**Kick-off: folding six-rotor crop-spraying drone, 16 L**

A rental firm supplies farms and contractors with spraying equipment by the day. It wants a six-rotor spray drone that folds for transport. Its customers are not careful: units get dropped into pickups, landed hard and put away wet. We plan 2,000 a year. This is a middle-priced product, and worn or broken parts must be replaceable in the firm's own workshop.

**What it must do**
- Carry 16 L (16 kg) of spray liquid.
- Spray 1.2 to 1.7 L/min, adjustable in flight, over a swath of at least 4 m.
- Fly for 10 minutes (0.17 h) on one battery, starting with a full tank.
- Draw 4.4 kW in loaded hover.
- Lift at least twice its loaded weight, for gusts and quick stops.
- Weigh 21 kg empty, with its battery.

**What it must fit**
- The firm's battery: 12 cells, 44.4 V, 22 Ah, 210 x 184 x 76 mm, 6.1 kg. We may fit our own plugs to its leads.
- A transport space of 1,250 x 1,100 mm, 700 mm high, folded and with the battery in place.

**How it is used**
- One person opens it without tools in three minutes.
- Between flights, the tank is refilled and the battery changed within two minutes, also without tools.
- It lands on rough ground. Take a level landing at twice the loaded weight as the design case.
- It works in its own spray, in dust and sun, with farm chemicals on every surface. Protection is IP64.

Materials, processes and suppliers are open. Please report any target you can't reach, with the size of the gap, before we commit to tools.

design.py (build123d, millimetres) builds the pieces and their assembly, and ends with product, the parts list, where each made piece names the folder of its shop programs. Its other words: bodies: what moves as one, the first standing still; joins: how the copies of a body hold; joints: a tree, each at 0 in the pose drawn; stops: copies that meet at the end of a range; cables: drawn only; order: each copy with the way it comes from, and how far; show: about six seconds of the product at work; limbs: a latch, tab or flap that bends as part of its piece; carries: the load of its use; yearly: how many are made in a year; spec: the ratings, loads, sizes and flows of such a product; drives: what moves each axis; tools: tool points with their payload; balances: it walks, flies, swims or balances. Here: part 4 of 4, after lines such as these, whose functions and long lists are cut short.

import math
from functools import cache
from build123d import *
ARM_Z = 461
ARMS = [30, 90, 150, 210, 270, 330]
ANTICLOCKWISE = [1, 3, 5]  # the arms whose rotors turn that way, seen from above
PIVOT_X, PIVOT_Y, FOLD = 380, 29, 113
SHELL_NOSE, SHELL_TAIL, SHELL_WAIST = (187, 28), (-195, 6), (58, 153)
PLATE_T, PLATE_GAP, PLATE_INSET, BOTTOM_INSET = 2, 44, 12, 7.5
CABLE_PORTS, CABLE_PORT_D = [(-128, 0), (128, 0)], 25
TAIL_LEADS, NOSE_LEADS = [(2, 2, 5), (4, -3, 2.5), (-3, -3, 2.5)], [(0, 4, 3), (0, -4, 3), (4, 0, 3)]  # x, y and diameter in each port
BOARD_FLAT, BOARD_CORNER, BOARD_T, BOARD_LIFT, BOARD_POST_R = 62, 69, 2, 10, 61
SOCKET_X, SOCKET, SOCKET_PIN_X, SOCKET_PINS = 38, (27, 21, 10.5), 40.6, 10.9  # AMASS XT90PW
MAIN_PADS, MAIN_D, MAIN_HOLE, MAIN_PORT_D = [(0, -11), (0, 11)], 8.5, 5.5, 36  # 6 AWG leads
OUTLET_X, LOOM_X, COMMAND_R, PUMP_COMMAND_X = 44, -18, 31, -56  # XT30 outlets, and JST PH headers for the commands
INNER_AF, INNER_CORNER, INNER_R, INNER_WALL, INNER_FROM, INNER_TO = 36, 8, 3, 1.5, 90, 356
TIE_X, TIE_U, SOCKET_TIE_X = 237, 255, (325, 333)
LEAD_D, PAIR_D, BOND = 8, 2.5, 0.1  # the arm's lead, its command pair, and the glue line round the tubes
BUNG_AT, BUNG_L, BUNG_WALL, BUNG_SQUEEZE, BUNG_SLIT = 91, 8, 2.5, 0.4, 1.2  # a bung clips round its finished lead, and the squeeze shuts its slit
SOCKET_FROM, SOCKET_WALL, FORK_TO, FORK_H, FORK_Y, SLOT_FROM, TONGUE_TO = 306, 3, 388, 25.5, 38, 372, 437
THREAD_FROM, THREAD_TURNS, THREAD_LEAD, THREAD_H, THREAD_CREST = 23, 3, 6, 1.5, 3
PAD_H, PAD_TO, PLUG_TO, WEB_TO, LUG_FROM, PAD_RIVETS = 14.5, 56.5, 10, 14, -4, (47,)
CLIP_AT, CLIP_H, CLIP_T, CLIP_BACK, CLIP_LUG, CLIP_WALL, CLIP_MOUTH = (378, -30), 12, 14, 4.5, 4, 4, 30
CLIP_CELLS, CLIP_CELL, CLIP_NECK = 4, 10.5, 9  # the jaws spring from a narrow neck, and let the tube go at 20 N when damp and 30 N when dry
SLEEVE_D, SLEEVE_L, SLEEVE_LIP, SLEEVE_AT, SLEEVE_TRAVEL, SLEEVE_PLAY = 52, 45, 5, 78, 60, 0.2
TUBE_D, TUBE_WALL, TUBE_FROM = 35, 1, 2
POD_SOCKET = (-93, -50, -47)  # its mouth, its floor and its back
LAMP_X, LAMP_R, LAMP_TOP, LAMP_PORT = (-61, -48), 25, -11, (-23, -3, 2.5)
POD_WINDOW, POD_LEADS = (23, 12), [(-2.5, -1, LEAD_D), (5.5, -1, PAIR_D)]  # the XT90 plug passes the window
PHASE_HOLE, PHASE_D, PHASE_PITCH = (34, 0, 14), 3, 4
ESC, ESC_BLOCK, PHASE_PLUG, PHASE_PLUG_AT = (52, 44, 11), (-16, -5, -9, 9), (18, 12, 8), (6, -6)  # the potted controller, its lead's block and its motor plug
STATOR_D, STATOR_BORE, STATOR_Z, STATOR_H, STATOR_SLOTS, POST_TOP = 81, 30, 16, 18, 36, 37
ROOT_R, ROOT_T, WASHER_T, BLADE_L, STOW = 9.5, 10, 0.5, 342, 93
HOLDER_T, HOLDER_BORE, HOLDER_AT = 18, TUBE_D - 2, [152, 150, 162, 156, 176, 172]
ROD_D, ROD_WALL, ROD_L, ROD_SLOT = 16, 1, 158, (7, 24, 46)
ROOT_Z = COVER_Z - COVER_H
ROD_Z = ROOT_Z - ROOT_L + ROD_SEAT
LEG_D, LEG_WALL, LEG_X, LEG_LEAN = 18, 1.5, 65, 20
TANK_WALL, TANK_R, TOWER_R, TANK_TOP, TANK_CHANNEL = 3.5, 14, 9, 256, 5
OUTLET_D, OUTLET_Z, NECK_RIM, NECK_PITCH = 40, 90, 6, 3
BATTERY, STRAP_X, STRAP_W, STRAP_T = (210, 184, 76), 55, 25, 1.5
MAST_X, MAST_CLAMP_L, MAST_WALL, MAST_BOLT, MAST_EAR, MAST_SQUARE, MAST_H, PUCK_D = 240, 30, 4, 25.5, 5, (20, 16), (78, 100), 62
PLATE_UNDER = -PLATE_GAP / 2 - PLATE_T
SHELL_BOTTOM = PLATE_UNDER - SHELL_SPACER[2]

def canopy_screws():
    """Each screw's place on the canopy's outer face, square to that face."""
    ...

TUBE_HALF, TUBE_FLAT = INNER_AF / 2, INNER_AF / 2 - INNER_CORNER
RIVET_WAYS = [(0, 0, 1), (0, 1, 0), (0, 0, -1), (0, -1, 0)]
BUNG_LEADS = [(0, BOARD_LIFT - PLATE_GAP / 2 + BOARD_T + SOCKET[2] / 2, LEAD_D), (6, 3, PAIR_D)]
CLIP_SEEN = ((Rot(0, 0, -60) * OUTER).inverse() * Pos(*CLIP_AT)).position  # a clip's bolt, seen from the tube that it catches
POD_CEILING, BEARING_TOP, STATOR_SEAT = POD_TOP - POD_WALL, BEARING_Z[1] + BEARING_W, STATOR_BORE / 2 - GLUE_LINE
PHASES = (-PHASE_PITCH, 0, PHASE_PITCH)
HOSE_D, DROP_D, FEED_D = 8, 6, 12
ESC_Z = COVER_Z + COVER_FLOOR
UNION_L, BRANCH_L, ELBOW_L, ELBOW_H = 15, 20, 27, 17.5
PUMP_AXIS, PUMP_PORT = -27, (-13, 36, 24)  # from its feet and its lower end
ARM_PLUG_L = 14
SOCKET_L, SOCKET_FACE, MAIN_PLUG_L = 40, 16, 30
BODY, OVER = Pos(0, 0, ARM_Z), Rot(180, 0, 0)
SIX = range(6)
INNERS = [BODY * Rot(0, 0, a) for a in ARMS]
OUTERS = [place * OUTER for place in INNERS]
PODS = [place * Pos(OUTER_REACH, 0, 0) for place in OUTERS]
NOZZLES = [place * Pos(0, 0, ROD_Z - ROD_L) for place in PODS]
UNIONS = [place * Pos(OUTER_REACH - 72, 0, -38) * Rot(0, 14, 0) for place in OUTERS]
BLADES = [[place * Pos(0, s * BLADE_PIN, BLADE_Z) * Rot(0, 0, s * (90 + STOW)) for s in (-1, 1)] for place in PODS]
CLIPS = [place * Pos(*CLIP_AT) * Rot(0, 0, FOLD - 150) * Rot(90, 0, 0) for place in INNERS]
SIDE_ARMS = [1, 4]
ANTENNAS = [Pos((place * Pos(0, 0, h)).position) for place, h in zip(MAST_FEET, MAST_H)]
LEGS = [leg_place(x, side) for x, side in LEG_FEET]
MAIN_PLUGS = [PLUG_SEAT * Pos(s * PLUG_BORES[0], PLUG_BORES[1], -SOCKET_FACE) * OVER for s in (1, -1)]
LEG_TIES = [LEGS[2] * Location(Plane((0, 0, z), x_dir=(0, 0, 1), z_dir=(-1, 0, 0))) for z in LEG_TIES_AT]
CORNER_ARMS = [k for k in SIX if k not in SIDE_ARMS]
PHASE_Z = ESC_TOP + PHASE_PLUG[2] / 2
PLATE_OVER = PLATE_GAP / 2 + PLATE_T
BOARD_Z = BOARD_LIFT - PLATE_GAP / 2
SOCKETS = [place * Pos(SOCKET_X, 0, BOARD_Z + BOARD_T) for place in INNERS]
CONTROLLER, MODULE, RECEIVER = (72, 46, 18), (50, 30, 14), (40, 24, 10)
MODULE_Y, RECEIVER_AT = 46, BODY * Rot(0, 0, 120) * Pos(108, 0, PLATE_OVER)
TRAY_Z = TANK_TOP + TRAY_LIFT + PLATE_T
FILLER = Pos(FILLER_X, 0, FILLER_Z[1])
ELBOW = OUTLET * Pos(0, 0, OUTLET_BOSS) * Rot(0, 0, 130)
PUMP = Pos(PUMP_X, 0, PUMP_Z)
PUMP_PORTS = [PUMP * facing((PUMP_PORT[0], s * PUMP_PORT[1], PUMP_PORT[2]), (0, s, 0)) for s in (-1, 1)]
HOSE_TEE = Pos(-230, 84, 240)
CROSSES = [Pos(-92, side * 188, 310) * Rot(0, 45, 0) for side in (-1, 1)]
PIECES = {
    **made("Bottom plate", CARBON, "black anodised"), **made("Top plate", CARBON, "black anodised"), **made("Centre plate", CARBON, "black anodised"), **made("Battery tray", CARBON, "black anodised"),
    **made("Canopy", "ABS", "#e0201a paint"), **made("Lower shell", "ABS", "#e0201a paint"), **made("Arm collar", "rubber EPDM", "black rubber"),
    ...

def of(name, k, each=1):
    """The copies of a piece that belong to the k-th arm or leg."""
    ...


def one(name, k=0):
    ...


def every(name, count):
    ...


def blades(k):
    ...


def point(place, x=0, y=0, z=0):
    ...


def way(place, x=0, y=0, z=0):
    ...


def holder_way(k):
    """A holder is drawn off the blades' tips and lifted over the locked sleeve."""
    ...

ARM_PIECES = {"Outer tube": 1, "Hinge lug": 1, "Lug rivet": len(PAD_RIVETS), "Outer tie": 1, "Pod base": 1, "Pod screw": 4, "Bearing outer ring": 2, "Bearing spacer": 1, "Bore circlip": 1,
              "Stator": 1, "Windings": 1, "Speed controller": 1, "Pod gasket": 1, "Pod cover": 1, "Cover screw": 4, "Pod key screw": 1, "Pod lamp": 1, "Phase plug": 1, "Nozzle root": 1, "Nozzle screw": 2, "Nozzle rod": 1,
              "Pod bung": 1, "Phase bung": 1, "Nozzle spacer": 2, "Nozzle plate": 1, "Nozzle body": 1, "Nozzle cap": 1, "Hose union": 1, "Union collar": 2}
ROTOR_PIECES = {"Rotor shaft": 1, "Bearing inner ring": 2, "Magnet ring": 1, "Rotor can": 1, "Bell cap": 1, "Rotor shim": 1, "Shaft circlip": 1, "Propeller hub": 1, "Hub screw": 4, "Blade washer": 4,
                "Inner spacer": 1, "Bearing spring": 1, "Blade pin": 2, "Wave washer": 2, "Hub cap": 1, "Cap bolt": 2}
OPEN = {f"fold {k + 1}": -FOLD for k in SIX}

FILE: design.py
LOCKED = 360 * SLEEVE_TRAVEL / THREAD_LEAD
AJAR = 22  # a folded arm's pod lies in the next arm's way until it is swung out so far
HOLDER_OFF = [u - 24 for u in HOLDER_AT]  # clear of the rotor's disc
BLADE_SWING = 205  # a blade swings on until it meets the hub's post
JAW_ROOT, JAW_OPEN = (CLIP_SEEN.Y - 19, CLIP_NECK / 2), 5.2  # where a clip's jaws bend, and how far
SEAM_STRIPS = ["Nose strip-1", "Tail strip-1", *every("Side strip", 4)]
BODIES, JOINS, JOINTS, STOPS, DRIVES, LIMBS = {"frame": []}, [], [], [], [], []

for k in SIX:
    n, arm, rotor = k + 1, f"arm {k + 1}", f"rotor {k + 1}"
    BODIES[arm] = [copy for name, count in ARM_PIECES.items() for copy in of(name, k, count)]
    BODIES[rotor] = [copy for name, count in ROTOR_PIECES.items() for copy in of(name, k, count)]
    BODIES[f"sleeve {n}"], BODIES[f"holder {n}"] = [one("Lock sleeve", k), one("Sleeve ring", k)], of("Blade holder", k)
    JOINS += [[one(a, k), one(b, k), how] for a, b, how in (
        ("Hinge root", "Inner tube", "glue"), ("Hinge lug", "Outer tube", "glue"), ("Pod base", "Outer tube", "clamp"), ("Pod lamp", "Pod base", "glue"),
        ("Outer tie", "Outer tube", "tie"), ("Stator", "Pod base", "glue"), ("Speed controller", "Pod cover", "glue"), ("Magnet ring", "Rotor can", "glue"), ("Bell cap", "Rotor can", "glue"),
        ("Rotor shaft", "Bell cap", "press"), ("Nozzle rod", "Nozzle root", "press"), ("Nozzle body", "Nozzle rod", "clamp"), ("Tube bung", "Inner tube", "press"), ("Pod bung", "Pod base", "press"), ("Phase bung", "Pod base", "press"))]
    JOINS += [*([c, one("Propeller hub", k), "press"] for c in of("Blade pin", k, 2)), *([c, eye, "press"] for c, eye in zip(of("Blade bush", k, 2), blades(k)))]
    JOINS += [[one("Arm plug", k), one("Arm socket", k), "press"], [one("Phase plug", k), one("Speed controller", k), "press"]]  # a plug holds by its sprung contacts
    JOINS += [[one("Arm socket", k), "Distribution board-1", "solder"], *([c, one("Inner tube", k), "clamp"] for c in of("Clamp cap", k, 2))]
    JOINS += [[one("Shell insert", k), "Lower shell-1", "press"]]  # knurled and melted in
    JOINS += [[c, one("Pod base", k), "press"] for c in of("Bearing outer ring", k, 2)]  # H7 bore
    spread = {f"blade {n}{side}": STOW for side in "ab"}
    jaws = {f"jaw {n}{side}": JAW_OPEN for side in "ab"}
    LIMBS += [{"name": name, "of": one("Arm clip", n % 6), "box": [[JAW_ROOT[0] - 3, min(5 * s, 25 * s), -CLIP_T], [JAW_ROOT[0] + 40, max(5 * s, 25 * s), CLIP_T]],
               "at": point(CLIPS[n % 6], JAW_ROOT[0], s * JAW_ROOT[1]), "axis": way(CLIPS[n % 6], z=s), "range": [0, JAW_OPEN]} for name, s in zip(jaws, (1, -1))]
    JOINTS += [
        {"name": f"holder {n}", "type": "slide", "on": arm, "moves": f"holder {n}", "at": point(OUTERS[k], HOLDER_AT[k]), "axis": holder_way(k), "range": [0, HOLDER_OFF[k]], "loose": True,
         "after": {**OPEN, f"lock {n}": LOCKED}},
        {"name": f"fold {n}", "type": "hinge", "on": "frame", "moves": arm, "at": point(INNERS[k], PIVOT_X, PIVOT_Y), "axis": [0, 0, 1], "range": [-FOLD, 0],
         "after": {**jaws, f"fold {(k - 1) % 6 + 1}": -AJAR}, "holds_by": [one("Arm clip", n % 6), one("Outer tube", k)]},
        {"name": f"lock {n}", "type": "screw", "on": arm, "moves": f"sleeve {n}", "at": point(OUTERS[k], SLEEVE_AT), "axis": way(OUTERS[k], -1), "pitch": THREAD_LEAD, "range": [0, LOCKED], "after": OPEN, "comes_out": True},
        {"name": f"rotor {n}", "type": "hinge", "on": arm, "moves": rotor, "at": point(PODS[k], z=BEARING_TOP), "axis": [0, 0, 1 if k in ANTICLOCKWISE else -1], "after": {**OPEN, **spread}}]
    for i, side in enumerate("ab"):
        BODIES[f"blade {n}{side}"] = [blades(k)[i], of("Blade bush", k, 2)[i]]
        JOINTS.append({"name": f"blade {n}{side}", "type": "hinge", "on": rotor, "moves": f"blade {n}{side}", "at": point(BLADES[k][i]), "axis": [0, 0, 1 - 2 * i], "range": [0, BLADE_SWING], "after": OPEN,
                       "holds_by": [of("Blade washer", k, 4)[i], blades(k)[i]]})
    STOPS += [{"joint": f"fold {n}", "at": -FOLD, "between": [one("Outer tube", k), one("Hinge root", k)]}, {"joint": f"fold {n}", "at": 0, "between": [one("Outer tube", k), one("Arm clip", n % 6)]},
              {"joint": f"lock {n}", "at": LOCKED, "between": [one("Lock sleeve", k), one("Hinge root", k)]}]
    DRIVES.append({"joint": f"rotor {n}", "by": [one("Stator", k), one("Magnet ring", k)], "rated": 3, "peak": 6, "speed": 4200 * 6})

BODIES.update({"pump rotor": ["Pump rotor-1"], "filler cap": ["Filler cap-1", "Vent valve-1"]})
JOINTS += [{"name": "pump", "type": "hinge", "on": "frame", "moves": "pump rotor", "at": point(PUMP, PUMP_AXIS, 0, 60), "axis": [0, 0, 1]},
           {"name": "filler", "type": "screw", "on": "frame", "moves": "filler cap", "at": point(FILLER), "axis": [0, 0, 1], "pitch": NECK_PITCH, "range": [0, 2160], "comes_out": True}]
DRIVES.append({"joint": "pump", "by": ["Pump-1", "Pump rotor-1"], "rated": 0.2, "peak": 0.45, "speed": 3000 * 6})
JOINS += [[a, b, "glue"] for a, b in (  # self-adhesive tape
    ("Controller pad-1", "Centre plate-1"), ("Flight controller-1", "Controller pad-1"), ("Power module-1", "Centre plate-1"), ("Bus hub-1", "Centre plate-1"), ("Receiver-1", "Top plate-1"),
    ("Status lamp-1", "Lower shell-1"), ("Antenna-1", "Left mast-1"), ("Antenna-2", "Right mast-1"), ("Floor tape-1", "Bottom plate-1"),
    *((c, "Canopy-1") for c in SEAM_STRIPS), *((c, "Battery tray-1") for c in every("Battery pad", 3)))]
JOINS += [*([one("Mast saddle", i), one("Inner tube", k), "clamp"] for i, k in enumerate(SIDE_ARMS)), ["Plug seat half-1", "Leg-1", "clamp"], ["Vent valve-1", "Filler cap-1", "snap"],
          ["Main bung-1", "Bottom plate-1", "press"]]
JOINS += [[f"{pole} plug-1", f"{pole} socket-1", "press"] for pole in ("Plus", "Minus")]  # a plug holds by its sprung contacts
JOINS += [[c, "Tank-1", "press"] for c in every("Tank insert", 4) + every("Small tank insert", 8)]  # knurled and melted in
JOINS += [[c, held, "tie"] for c in every("Battery strap", 2) for held in ("Battery-1", "Battery tray-1")]  # closed by hook and loop
JOINS += [*([c, one("Inner tube", k), "tie"] for c, k in zip(every("Inner tie", 4), CORNER_ARMS)), *([c, "Leg-3", "tie"] for c in every("Leg tie", 2)),
          *([c, one("Hinge root", k), "tie"] for i, k in enumerate(SIDE_ARMS) for c in of("Socket tie", i, 2))]
JOINS += [["Filler neck-1", "Tank-1", "weld"], ["Outlet neck-1", "Tank-1", "weld"]]  # spin welds
for k in range(4):
    JOINS += [[one("Tank bracket", k), one("Leg", k), "clamp"], [one("Tee half", 2 * k), one("Leg", k), "clamp"], [one("Skid pad", k), one("Skid", k // 2), "press"], [one("Skid plug", k), one("Skid", k // 2), "press"]]


# Order of assembly

def put(copies, toward=None, travel=40, **more):
    return {"put": [copies] if isinstance(copies, str) else copies, **({"from": list(toward), "travel": travel} if toward else {}), **more}


def group(name, steps):
    return {"group": name, "steps": steps}


TOP, BOTTOM = (0, 0, 1), (0, 0, -1)


def bolted(use, k, head, tail):
    washers = of(f"{use} washer", k, 2)
    return [put(washers[0], head, 15), put(one(f"{use} bolt", k), head, 70), put(washers[1], tail, 15), put(one(f"{use} nut", k), tail, 15)]


def inner_arm_steps(k):
    place = INNERS[k]
    return [group(f"inner arm {k + 1}", [put(one("Inner tube", k)), put(one("Hinge root", k), way(place, 1), 60), put(one("Arm collar", k), way(place, -1), 100),
                                         *(put(of("Hinge rivet", k, 8)[i::4], way(place, *w), 15) for i, w in enumerate(RIVET_WAYS))]), put(f"@inner arm {k + 1}", TOP, 70)]


def outer_arm_steps(k):
    n, place = k + 1, OUTERS[k]
    bearings = [list(pair) for pair in zip(of("Bearing outer ring", k, 2), of("Bearing inner ring", k, 2))]
    bell = [put(one("Bell cap", k)), put(one("Rotor shaft", k), TOP, 50), put(one("Rotor can", k), BOTTOM), put(one("Magnet ring", k), BOTTOM)]
    # The motor's three wires are long enough to take their plug, and to be plugged in, while the cover lies beside the pod
    cover = [put(one("Pod cover", k)), put(one("Speed controller", k), TOP), put(one("Phase plug", k), way(place, 0, 1), 15)]
    pod = [put(one("Pod base", k)), put(one("Phase bung", k), TOP, 15), put(bearings[1], BOTTOM, 60), put([one("Bearing spacer", k), one("Inner spacer", k)], BOTTOM, 60), put(bearings[0], BOTTOM), put(one("Bore circlip", k), BOTTOM),
           put([one("Stator", k), one("Windings", k)], TOP), put(one("Bearing spring", k), TOP, 15), group(f"bell {n}", bell), put(f"@bell {n}", TOP, 50), put(one("Rotor shim", k), BOTTOM), put(one("Shaft circlip", k), BOTTOM),
           put(one("Pod gasket", k), BOTTOM), group(f"cover {n}", cover), put(f"@cover {n}", BOTTOM), put(of("Cover screw", k, 4), BOTTOM, 20), put(one("Pod bung", k), way(place, -1), 65), put(one("Pod lamp", k), BOTTOM, 20),
           put(one("Nozzle root", k), BOTTOM), put(of("Nozzle spacer", k, 2), BOTTOM, 70), put(one("Nozzle plate", k), BOTTOM, 70), put(of("Nozzle screw", k, 2), BOTTOM, 70),
           put(one("Nozzle rod", k), BOTTOM), put([one("Nozzle body", k), one("Nozzle cap", k)], BOTTOM)]
    arm = [put(one("Outer tube", k)), put(one("Hinge lug", k), way(place, -1), 60), put(of("Lug rivet", k, len(PAD_RIVETS)), way(place, 0, 1), 15),
           group(f"sleeve {n}", [put(one("Lock sleeve", k)), put(one("Sleeve ring", k), way(place, 1), 10)]), put(f"@sleeve {n}", way(place, 1), 320),
           put(one("Arm clip", n % 6), way(place, 1), 80),  # a clip is bolted to its own hinge first, and the tube snaps into it as it folds
           group(f"pod {n}", pod), put(f"@pod {n}", way(place, 1), 60), put(one("Pod key screw", k), TOP, 20), put(of("Pod screw", k, 4), TOP, 30)]
    return [group(f"outer arm {n}", arm), put(f"@outer arm {n}", way(place, 1, -3), 150), *bolted("Pivot", k, TOP, BOTTOM), *bolted("Clip", n % 6, BOTTOM, TOP)]


def lead_steps(k):
    """The arm's lead comes out of the tube with its plug on; then the slit bung is clipped round it and pushed home."""
    def back_and_up(along):
        return [[round(along * v, 3) for v in way(INNERS[k], 1)], [0, 0, 50]]

    return [put(one("Arm plug", k), path=back_and_up(10.5)), put(one("Tube bung", k), path=back_and_up(INNER_FROM - BUNG_AT - BUNG_L - 1))]


def propeller_steps(k):
    """The two blades of a rotor are paired to 0.1 g, and the propeller is balanced before it is stowed."""
    washers = of("Blade washer", k, 4)
    return [group(f"hub {k + 1}", [put(one("Propeller hub", k)), put(of("Blade pin", k, 2), TOP, 25)]), put(f"@hub {k + 1}", TOP), put(of("Hub screw", k, 4), TOP), put(of("Wave washer", k, 2), TOP),
            put(washers[:2], TOP), *(step for eye, bush in zip(blades(k), of("Blade bush", k, 2)) for step in (group(f"bushed {eye}", [put(eye), put(bush, TOP, 15)]), put(f"@bushed {eye}", TOP))),
            put(washers[2:], TOP), put(one("Hub cap", k), TOP), put(of("Cap bolt", k, 2), TOP), put(one("Blade holder", k), holder_way(k), 220)]


def leg_steps(k):
    return [put(one("Leg", k), way(LEGS[k], z=-1), 50), put(one("Leg bolt", k), way(LEGS[k], y=-1), 35), put(one("Leg nut", k), way(LEGS[k], y=1), 12)]


def bracket_steps(k):
    return [put(one("Tank bracket", k), way(LEGS[k], z=-1), 240), put(one("Tank screw", k), BOTTOM, 60), put(one("Bracket screw", k), way(LEGS[k], 1), 25), put(one("Bracket nut", k), way(LEGS[k], -1), 15)]


def skid_steps(i):
    out, back, legs = way(LEGS[2 * i], y=-1), way(LEGS[2 * i], y=1), (2 * i, 2 * i + 1)
    ends = [step for j, s in zip(legs, (-1, 1)) for step in (put(one("Skid pad", j), (s, 0, 0), 160), put(one("Skid plug", j), (s, 0, 0), 20))]
    return [put([one("Tee half", 2 * j + 1) for j in legs], back, 30), put(one("Skid", i), out, 30), put([one("Tee half", 2 * j) for j in legs], out, 30),
            put(of("Tee screw", i, 4) + of("Tee bolt", i, 2), out), put(of("Tee nut", i, 6), back, 15), *ends]


TANK_STEPS = [
    put("Tank-1"), put("Filler neck-1", TOP, 15), put("Outlet neck-1", BOTTOM, 15), put(every("Tank insert", 4) + every("Small tank insert", 4), BOTTOM, 110), put(of("Small tank insert", 1, 4), TOP, 15),
    put("Outlet gasket-1", BOTTOM), put("Outlet cap-1", BOTTOM), put(["Outlet elbow-1", "Elbow collar-1"], BOTTOM),
    group("pump", [put(["Pump-1", "Pump rotor-1", "Pump collar-1"]), put("Pump bracket-1", (1, 0, 0)), put(every("Pump screw", 4), (1, 0, 0), 80)]),
    put("@pump", path=[[-90, 0, 0]]), put(every("Pump bracket screw", 4), BOTTOM, 90),
    put(every("Tray spacer", 4), TOP), put("Battery tray-1", TOP), put(every("Tray screw", 4), TOP), put(every("Battery pad", 3), TOP),
    put("Strainer-1", TOP, 70), put("Filler gasket-1", TOP), group("filler cap", [put("Filler cap-1"), put("Vent valve-1", BOTTOM)]), put("@filler cap", TOP)]

ORDER = [
    put("Bottom plate-1"), put(["Tail grommet-1", "Nose grommet-1", "Main bung-1"], BOTTOM, 15), put("Floor tape-1", BOTTOM, 10), put(every("Root clamp", 12), TOP), put(every("Clamp foot screw", 12), BOTTOM, 20),
    put(every("Spacer post", 6), TOP), put(every("Post screw", 6), BOTTOM, 20), put(every("Board post", 4), TOP, 50), put(every("Board screw", 4), BOTTOM, 20),
    put(every("Limit screw", 6), BOTTOM, 20), put(every("Limit nut", 6), TOP, 50),
    group("lower shell", [put("Lower shell-1"), *(put(one("Shell insert", k), way(place, z=1), 12) for k, place in enumerate(canopy_screws()))]), put("@lower shell", BOTTOM),
    put(every("Shell spacer", 14), BOTTOM, 10), put(every("Shell washer", 12), BOTTOM, 10), put(every("Shell screw", 12), BOTTOM, 20),
    put(every("Leg seat", 4), BOTTOM), put(every("Seat screw", 16), TOP, 50), put("Camera-1", (1, 0, 0), 50), put(every("Camera screw", 2), BOTTOM, 20), put(every("Camera nut", 2), TOP, 50), put("Status lamp-1", (-1, 0, 0)),
    group("board", [put("Distribution board-1"), put(every("Arm socket", 6), TOP, 20)]), put("@board", TOP, 50), put(of("Board screw", 1, 4), TOP, 50),
    *(step for k in SIX for step in inner_arm_steps(k)), put(every("Clamp cap", 12), TOP), put(every("Clamp screw", 24), TOP), put(every("Retaining screw", 6), TOP, 15),
    *(step for k in range(4) for step in leg_steps(k)),
    put("Plug seat half-1", (1, 0, 0), 30), put(["Plus socket-1", "Minus socket-1"], (-1, 0, 0)), put("Plug seat half-2", (-1, 0, 0), 30),
    put(every("Plug seat screw", 2), (1, 0, 0), 25), put(every("Plug seat nut", 2), (-1, 0, 0), 20),
    group("tank", TANK_STEPS), put("@tank", (1, 0, 0), 500), *(step for k in range(4) for step in bracket_steps(k)), *skid_steps(0)[:3], *skid_steps(1)[:3],
    put("Elbow guard-1", BOTTOM), *skid_steps(0)[3:], *skid_steps(1)[3:],  # the tees' screws hold the guard too
    put(every("Mast saddle", 2), TOP), put(every("Mast strap", 2), BOTTOM), put(every("Mast clamp screw", 4), TOP), put(["Left mast-1", "Right mast-1"], TOP), put(every("Mast screw", 8), TOP, 20), put(every("Antenna", 2), TOP),
    *(step for k in SIX for step in outer_arm_steps(k)), *(step for k in SIX for step in lead_steps(k)),
    group("top plate", [put("Top plate-1"), put(every("Grommet", 2), TOP, 15)]), put("@top plate", TOP), put(every("Top plate screw", 24), TOP, 20), put("Centre plate-1", TOP), put(every("Centre plate screw", 6), TOP, 20),
    put(["Controller pad-1", "Power module-1", "Bus hub-1", "Receiver-1"], TOP), put("Flight controller-1", TOP),
    group("canopy", [put("Canopy-1"), put(SEAM_STRIPS, BOTTOM, 10)]), put("@canopy", TOP, 60), *(put(one("Canopy screw", k), way(place, z=1), 15) for k, place in enumerate(canopy_screws())),
    put("Hose tee-1", (-1, 0, 0), 60), put("Hose cross-1", (-1, -1, 0), 60), put("Hose cross-2", (-1, 1, 0), 60), *(put([one("Hose union", k), *of("Union collar", k, 2)], BOTTOM) for k in SIX),
    put(every("Inner tie", 4) + every("Socket tie", 4) + every("Outer tie", 6) + every("Leg tie", 2), in_place="tied"), *(step for k in SIX for step in propeller_steps(k)),
    # The battery goes in last, before a flight
    put("Battery-1", path=[[0, 0, 4], [-350, 0, 0]]), put(every("Battery strap", 2), in_place="tied"), put(["Plus plug-1", "Minus plug-1"], (-1, 0, 0), 30)]


# Cables and hoses

WORLD = Location()


def via(place, spot, heading, body="frame"):
    return [body, point(place, *spot), way(place, *heading)]


def cable(d, finish, *points):
    return {"d": d, "finish": finish, "through": list(points)}


def lead(d, finish, place, *points):
    """A cable that stays on the frame, through (place, heading) pairs."""
    return cable(d, finish, *(via(place, *p) for p in points))


def arm_cables(k):
    arm, inner, outer, pod, along = f"arm {k + 1}", INNERS[k], OUTERS[k], PODS[k], (1, 0, 0)
    side, under = ARMS[k] < 180, -TUBE_HALF - HOSE_D / 2
    s = 1 if side else -1
    tied = ([*(via(inner, (x, 0, under - SOCKET_WALL), along) for x in SOCKET_TIE_X), via(inner, (PIVOT_X - 6, 8, -42), (1, 0.7, -0.3))] if k in SIDE_ARMS else
            [via(inner, (TIE_X, 0, under), along), via(inner, (PIVOT_X - 25, -6, -50), (1, 0.15, 0))])
    branch = [(1, 0, 0), (0, 0, 1), (-1, 0, 0), (-1, 0, 0), (0, 0, 1), (1, 0, 0)][k]
    sag = [via(WORLD, (-10, s * 208, 268), along), via(WORLD, (80, s * 188, 305), (0.7, -0.35 * s, 1)), via(WORLD, (118, s * 140, 385), (0.4, -0.4 * s, 1))] if k in (0, 5) else [via(WORLD, (-10, s * 205, 392), (0.2, s * 0.5, 1))] if k in SIDE_ARMS else []

    def through_arm(i, aside):
        return [*(via(inner, (BUNG_AT + x, *BUNG_LEADS[i][:2]), along) for x in (-2, BUNG_L)), via(inner, (170, aside, 0), along), via(inner, (SLOT_FROM - 4, aside, 0), along),
                via(outer, (TUBE_FROM, aside, 0), along, arm), *(via(pod, (x, *POD_LEADS[i][:2]), along, arm) for x in (POD_SOCKET[1] - 30, ESC_BLOCK[0]))]

    def phase_wire(aside):
        x, (plug_x, plug_y) = PHASE_HOLE[0] + aside, PHASE_PLUG_AT
        turn = POD_CEILING - PHASE_Z
        return cable(PHASE_D, "black rubber", *(via(pod, *p, arm) for p in (
            ((x, 0, STATOR_Z - 1.5), BOTTOM), ((x, 0, POD_CEILING), BOTTOM), ((x, turn, PHASE_Z), TO_LEFT), *(((end, 2 * turn + aside, PHASE_Z), TO_TAIL) for end in (PHASE_HOLE[0] - turn, plug_x + turn)),
            ((plug_x - aside, turn, PHASE_Z), TO_RIGHT), ((plug_x - aside, plug_y + PHASE_PLUG[1], PHASE_Z), TO_RIGHT))))

    return [
        cable(LEAD_D, "black fabric", via(SOCKETS[k], (SOCKET[0] + ARM_PLUG_L, 0, SOCKET[2] / 2), along), *through_arm(0, 0)),
        cable(PAIR_D, "black rubber", via(inner, (COMMAND_R, 0, BOARD_TOP), TOP), via(inner, (52, 3, BOARD_TOP + 19), along), *through_arm(1, 6)),
        *map(phase_wire, PHASES),
        cable(2, "black rubber", *(via(pod, *p, arm) for p in (((*LAMP_PORT[:2], ESC_Z), BOTTOM), ((*LAMP_PORT[:2], ROOT_Z), BOTTOM), ((LAMP_PORT[0] - 8, LAMP_PORT[1] - 1, ROOT_Z - 7), TO_TAIL),
                                                               ((LAMP_X[1], LAMP_PORT[1], 2.5 - LAMP_R), TO_TAIL)))),
        cable(HOSE_D, "clear", via(CROSSES[side], [v * BRANCH_L for v in branch], branch), *sag, *tied,
              via(outer, (70, 0, -48), along, arm), via(outer, (165, 0, -36), (1, 0, 0.2), arm), via(outer, (TIE_U, 0, -TUBE_D / 2 - HOSE_D / 2), along, arm), via(UNIONS[k], (-UNION_L, 0, 0), along, arm)),
        cable(DROP_D, "clear", via(UNIONS[k], (UNION_L, 0, 0), along, arm), via(pod, (-9, 0, ROD_Z - ROD_SLOT[2] + 3), (0.45, 0, -1), arm), via(pod, (0, 0, ROD_Z - ROD_SLOT[2] - 35), BOTTOM, arm),
              via(NOZZLES[k], (0, 0, -10), BOTTOM, arm))]


def pump_lead(d, finish, start, port, off_leg, aside):
    """Out by the tail grommet, down the left rear leg and over the tank's shoulder: outside the battery's way."""
    x, y = CABLE_PORTS[0][0] + port[0], port[1]
    return cable(d, finish, *(via(BODY, *p) for p in start), via(BODY, (x, y, -PLATE_GAP / 2), BOTTOM), via(BODY, (x, y, PLATE_UNDER - 6), BOTTOM), via(WORLD, (-116 - aside, 45, 406), (0.4, 1, -0.1)),
                 *(via(place, (0, 0, -LEG_D / 2 - off_leg), (-1, 0, 0)) for place in LEG_TIES[::-1]), via(WORLD, (-122, 146 + aside, 282), (-1, -0.25, -0.35)),
                 via(WORLD, (-205, 116 + aside, 264), (-1, -0.7, -0.15)), via(WORLD, (-243 - aside, 34, 253), (0, -1, -0.15)), via(PUMP, (PUMP_AXIS - aside, 0, 123), BOTTOM))


def antenna_lead(i):
    s, (x, y, z) = 1 - 2 * i, point(ANTENNAS[i])
    port = CABLE_PORTS[1][0]
    return cable(3, "black rubber", *(via(WORLD, *p) for p in (((x + PUCK_D / 2 + 4, y, z + 6), (1, 0, 0)), ((x + 34, y, z - 16), (-1, 0, -0.3)), ((x + 9, y - 4 * s, z - 45), BOTTOM), ((x + 32, y - 24 * s, ARM_Z), (0.1, -0.1 * s, -1)),
                                                              ((60, s * 165, ARM_Z - 42), (0.5, -s, 0)), ((port - 8, s * 30, ARM_Z - 46), (0.2, -s, 0)), ((port, NOSE_LEADS[i][1], ARM_Z + PLATE_UNDER - 4), TOP), ((port, NOSE_LEADS[i][1], ARM_Z + PLATE_OVER), TOP),
                                                              ((port - 20, s * 6, ARM_Z + 40), (-1, 0, 0)), ((CONTROLLER[0] / 2, s * 10, ARM_Z + 40), (-1, 0, 0)))))


BOARD_TOP, REAR_PORT, FRONT_PORT = BOARD_Z + BOARD_T, CABLE_PORTS[0][0], CABLE_PORTS[1][0]
TO_NOSE, TO_TAIL, TO_LEFT, TO_RIGHT = (1, 0, 0), (-1, 0, 0), (0, 1, 0), (0, -1, 0)

# Supply rails
# 44.4 V (50.4 V full), 110 A in loaded hover, 330 A for seconds at full thrust and 380 A at the controllers' limit: battery with its own protection, two 8 mm connectors
#   (the hard disconnect; they can't be crossed, nor the battery's two joined), two 6 AWG silicone leads, distribution board.
#   Rotor motors 1 to 6: an 80 A speed controller in each pod, by the sleeved arm lead (2 x 12 AWG) from its XT90 socket and a command pair from its header; three phase wires from its keyed plug up to the stator, and a pair to the pod's lamp.
#   These feeds have no fuses, as is usual in a multirotor; each controller limits its motor to 63 A.
#   Pump, 2.5 A: its own driver, by a two-core lead from the board's fused pump outlet and a command pair from its header.
#   Power module, 1 A: by a two-core lead from the board's fused module outlet.
# 5 V, 3 A from the power module: flight controller, and through it the receiver, both antennas and the status lamp, each by its own lead.
# 12 V, 2 A from the power module: the bus hub and the camera, each by its own lead.
# The controller's six motor commands and the pump command go by one loom to the board, which hands them on to the command pairs.
# The motors have no brakes or encoders; the radio's stop command reaches the controller through the receiver.
CABLES = [
    *(c for k in SIX for c in arm_cables(k)), antenna_lead(0), antenna_lead(1),
    *(cable(MAIN_D, colour, via(BODY, (*MAIN_PADS[i], BOARD_Z), BOTTOM), via(BODY, (*MAIN_PADS[i], PLATE_UNDER - 8), BOTTOM), via(WORLD, (12 + 14 * i, -90, 385 - 18 * i), (0.3, -1, -0.1)),
            via(MAIN_PLUGS[i], (0, 0, -SOCKET_L), TOP)) for i, colour in enumerate(("red rubber", "black rubber"))),
    *(cable(MAIN_D, colour, via(WORLD, (-BATTERY[0] / 2, -70 + 20 * i, TRAY_Z + 62 - 10 * i), TO_TAIL), via(WORLD, (-150 - 12 * i, -120, TRAY_Z + 88 - 16 * i), (0, -1, 0.4)),
            via(MAIN_PLUGS[i], (0, 0, MAIN_PLUG_L), BOTTOM)) for i, colour in enumerate(("red rubber", "black rubber"))),
    pump_lead(5, "black rubber", [((-OUTLET_X, 0, BOARD_TOP), TOP), ((-72, 11, 8), TO_TAIL), ((REAR_PORT + 22, 4, 4), TO_TAIL)], TAIL_LEADS[0], 2.7, 0),
    pump_lead(2.5, "grey rubber", [((PUMP_COMMAND_X, 0, BOARD_TOP), TOP), ((-72, 7, 4), TO_TAIL), ((REAR_PORT + 22, -1, 2), TO_TAIL)], TAIL_LEADS[1], 6.6, 5),
    lead(3, "red rubber", BODY, ((MODULE[0] / 2, 6 - MODULE_Y, 29), TO_NOSE), ((44, -20, 29), TO_LEFT), ((44, 20, 29), TO_LEFT), ((MODULE[0] / 2, MODULE_Y - 6, 29), TO_TAIL)),
    lead(4, "red rubber", BODY, ((OUTLET_X, 0, BOARD_TOP), TOP), ((52, -10, PLATE_OVER - 4), TOP), ((52, -30, 38), TO_RIGHT), ((MODULE[0] / 2, -MODULE_Y - 6, 32), TO_TAIL)),
    lead(5, "grey rubber", BODY, ((LOOM_X, 0, BOARD_TOP), TOP), ((-36, -6, 7), TO_TAIL), ((-53, -8, PLATE_OVER), TOP), ((-CONTROLLER[0] / 2, -8, 41), TO_NOSE)),
    lead(3, "red rubber", BODY, ((-MODULE[0] / 2, -MODULE_Y, 32), TO_TAIL), ((-50, -32, 33), TO_LEFT), ((-CONTROLLER[0] / 2, -18, 33), TO_NOSE)),
    lead(3, "grey rubber", BODY, ((-MODULE[0] / 2, MODULE_Y - 4, 32), TO_TAIL), ((-48, 30, 33), TO_RIGHT), ((-CONTROLLER[0] / 2, 18, 33), TO_NOSE)),
    cable(2.5, "black rubber", via(RECEIVER_AT, (-RECEIVER[0] / 2, 0, 6), TO_TAIL), via(BODY, (-58, 40, 40), TO_RIGHT), via(BODY, (-CONTROLLER[0] / 2, 12, 41), TO_NOSE)),
    lead(3, "black rubber", BODY, ((SHELL_NOSE[0] + 5, 0, SHELL_BOTTOM - 12), TO_TAIL), ((FRONT_PORT + 22, 0, SHELL_BOTTOM - 16), TO_TAIL), ((FRONT_PORT + 4, 0, PLATE_UNDER - 2), TOP), ((FRONT_PORT + 4, 0, PLATE_OVER + 4), TOP),
         ((FRONT_PORT - 18, 0, 45), TO_TAIL), ((60, -26, 50), (-1, -0.5, 0)), ((12, -MODULE_Y, PLATE_OVER + MODULE[2]), (-0.8, -0.1, -1))),
    lead(2.5, "black rubber", BODY, ((SHELL_TAIL[0] + 21, 0, SHELL_BOTTOM - 2), (1, 0, -0.3)), ((REAR_PORT - 18, -3, SHELL_BOTTOM - 12), TO_NOSE), ((REAR_PORT - 3, -3, PLATE_UNDER - 2), TOP), ((REAR_PORT - 3, -3, PLATE_OVER + 2), TOP),
         ((REAR_PORT + 16, 0, 39), TO_NOSE), ((-CONTROLLER[0] / 2, 3, 35), TO_NOSE)),
    cable(FEED_D, "clear", via(ELBOW, (ELBOW_L - 10, 0, ELBOW_H), TO_NOSE), via(WORLD, (-100, -98, 92), (-1, -0.35, 0.3)), via(WORLD, (-180, -98, 112), (-1, 0.3, 0.25)), via(PUMP_PORTS[0], (0, 0, -10), BOTTOM)),
    cable(HOSE_D, "clear", via(PUMP_PORTS[1], (0, 0, -10), TOP), via(HOSE_TEE, (0, 0, -65), TOP), via(HOSE_TEE, (0, 0, -BRANCH_L), TOP)),
    *(cable(HOSE_D, "clear", via(HOSE_TEE, (0, s * BRANCH_L, 0), (0, s, 0)), via(WORLD, (-226, s * 120, 243), (0.15, s, 0.05)), via(WORLD, (-165, s * 182, 256), (1, 0.3 * s, 0.3)), via(CROSSES[s > 0], (0, 0, -BRANCH_L), TOP)) for s in (-1, 1))]

BLADE_JOINTS = [f"blade {k + 1}{side}" for k in SIX for side in "ab"]

product = {
    "name": "Six-rotor folding spray drone, 16 L",
    "yearly": 2000,
    "pieces": PIECES,
    "bodies": BODIES,
    "joins": JOINS,
    "joints": JOINTS,
    "stops": STOPS,
    "limbs": LIMBS,
    "drives": DRIVES,
    "tools": [{"on": "Tank-1", "at": [0, 0, 190], "payload_kg": 16}],
    "balances": True,
    "cables": CABLES,
    "order": ORDER,
    "carries": [{"on": ["Tank-1"], "newtons": 160}],
    "show": [
        {"move": {limb["name"]: JAW_OPEN for limb in LIMBS}, "seconds": 0.1},
        {"move": OPEN, "seconds": 1.5},
        {"move": {**{limb["name"]: 0 for limb in LIMBS}, **{f"lock {k + 1}": LOCKED for k in SIX}}, "seconds": 0.7},
        {"move": {f"holder {k + 1}": HOLDER_OFF[k] for k in SIX}, "seconds": 0.5},
        {"move": {name: STOW for name in BLADE_JOINTS}, "seconds": 0.8},
        {"move": {**{f"rotor {k + 1}": 1440 for k in SIX}, "pump": 1440}, "seconds": 2.8, "steady": True}],
    "spec": {"grams": 21000, "volts": 44.4, "watts": 4400, "ip": 64, "run_hours": 0.17,
             "flows": [{"of": "water", "bar": 0.02, "in": [0, 0, TANK_TOP - 40], "out": point(ELBOW, ELBOW_L - 2, 0, ELBOW_H), "bore": 8}]},
}
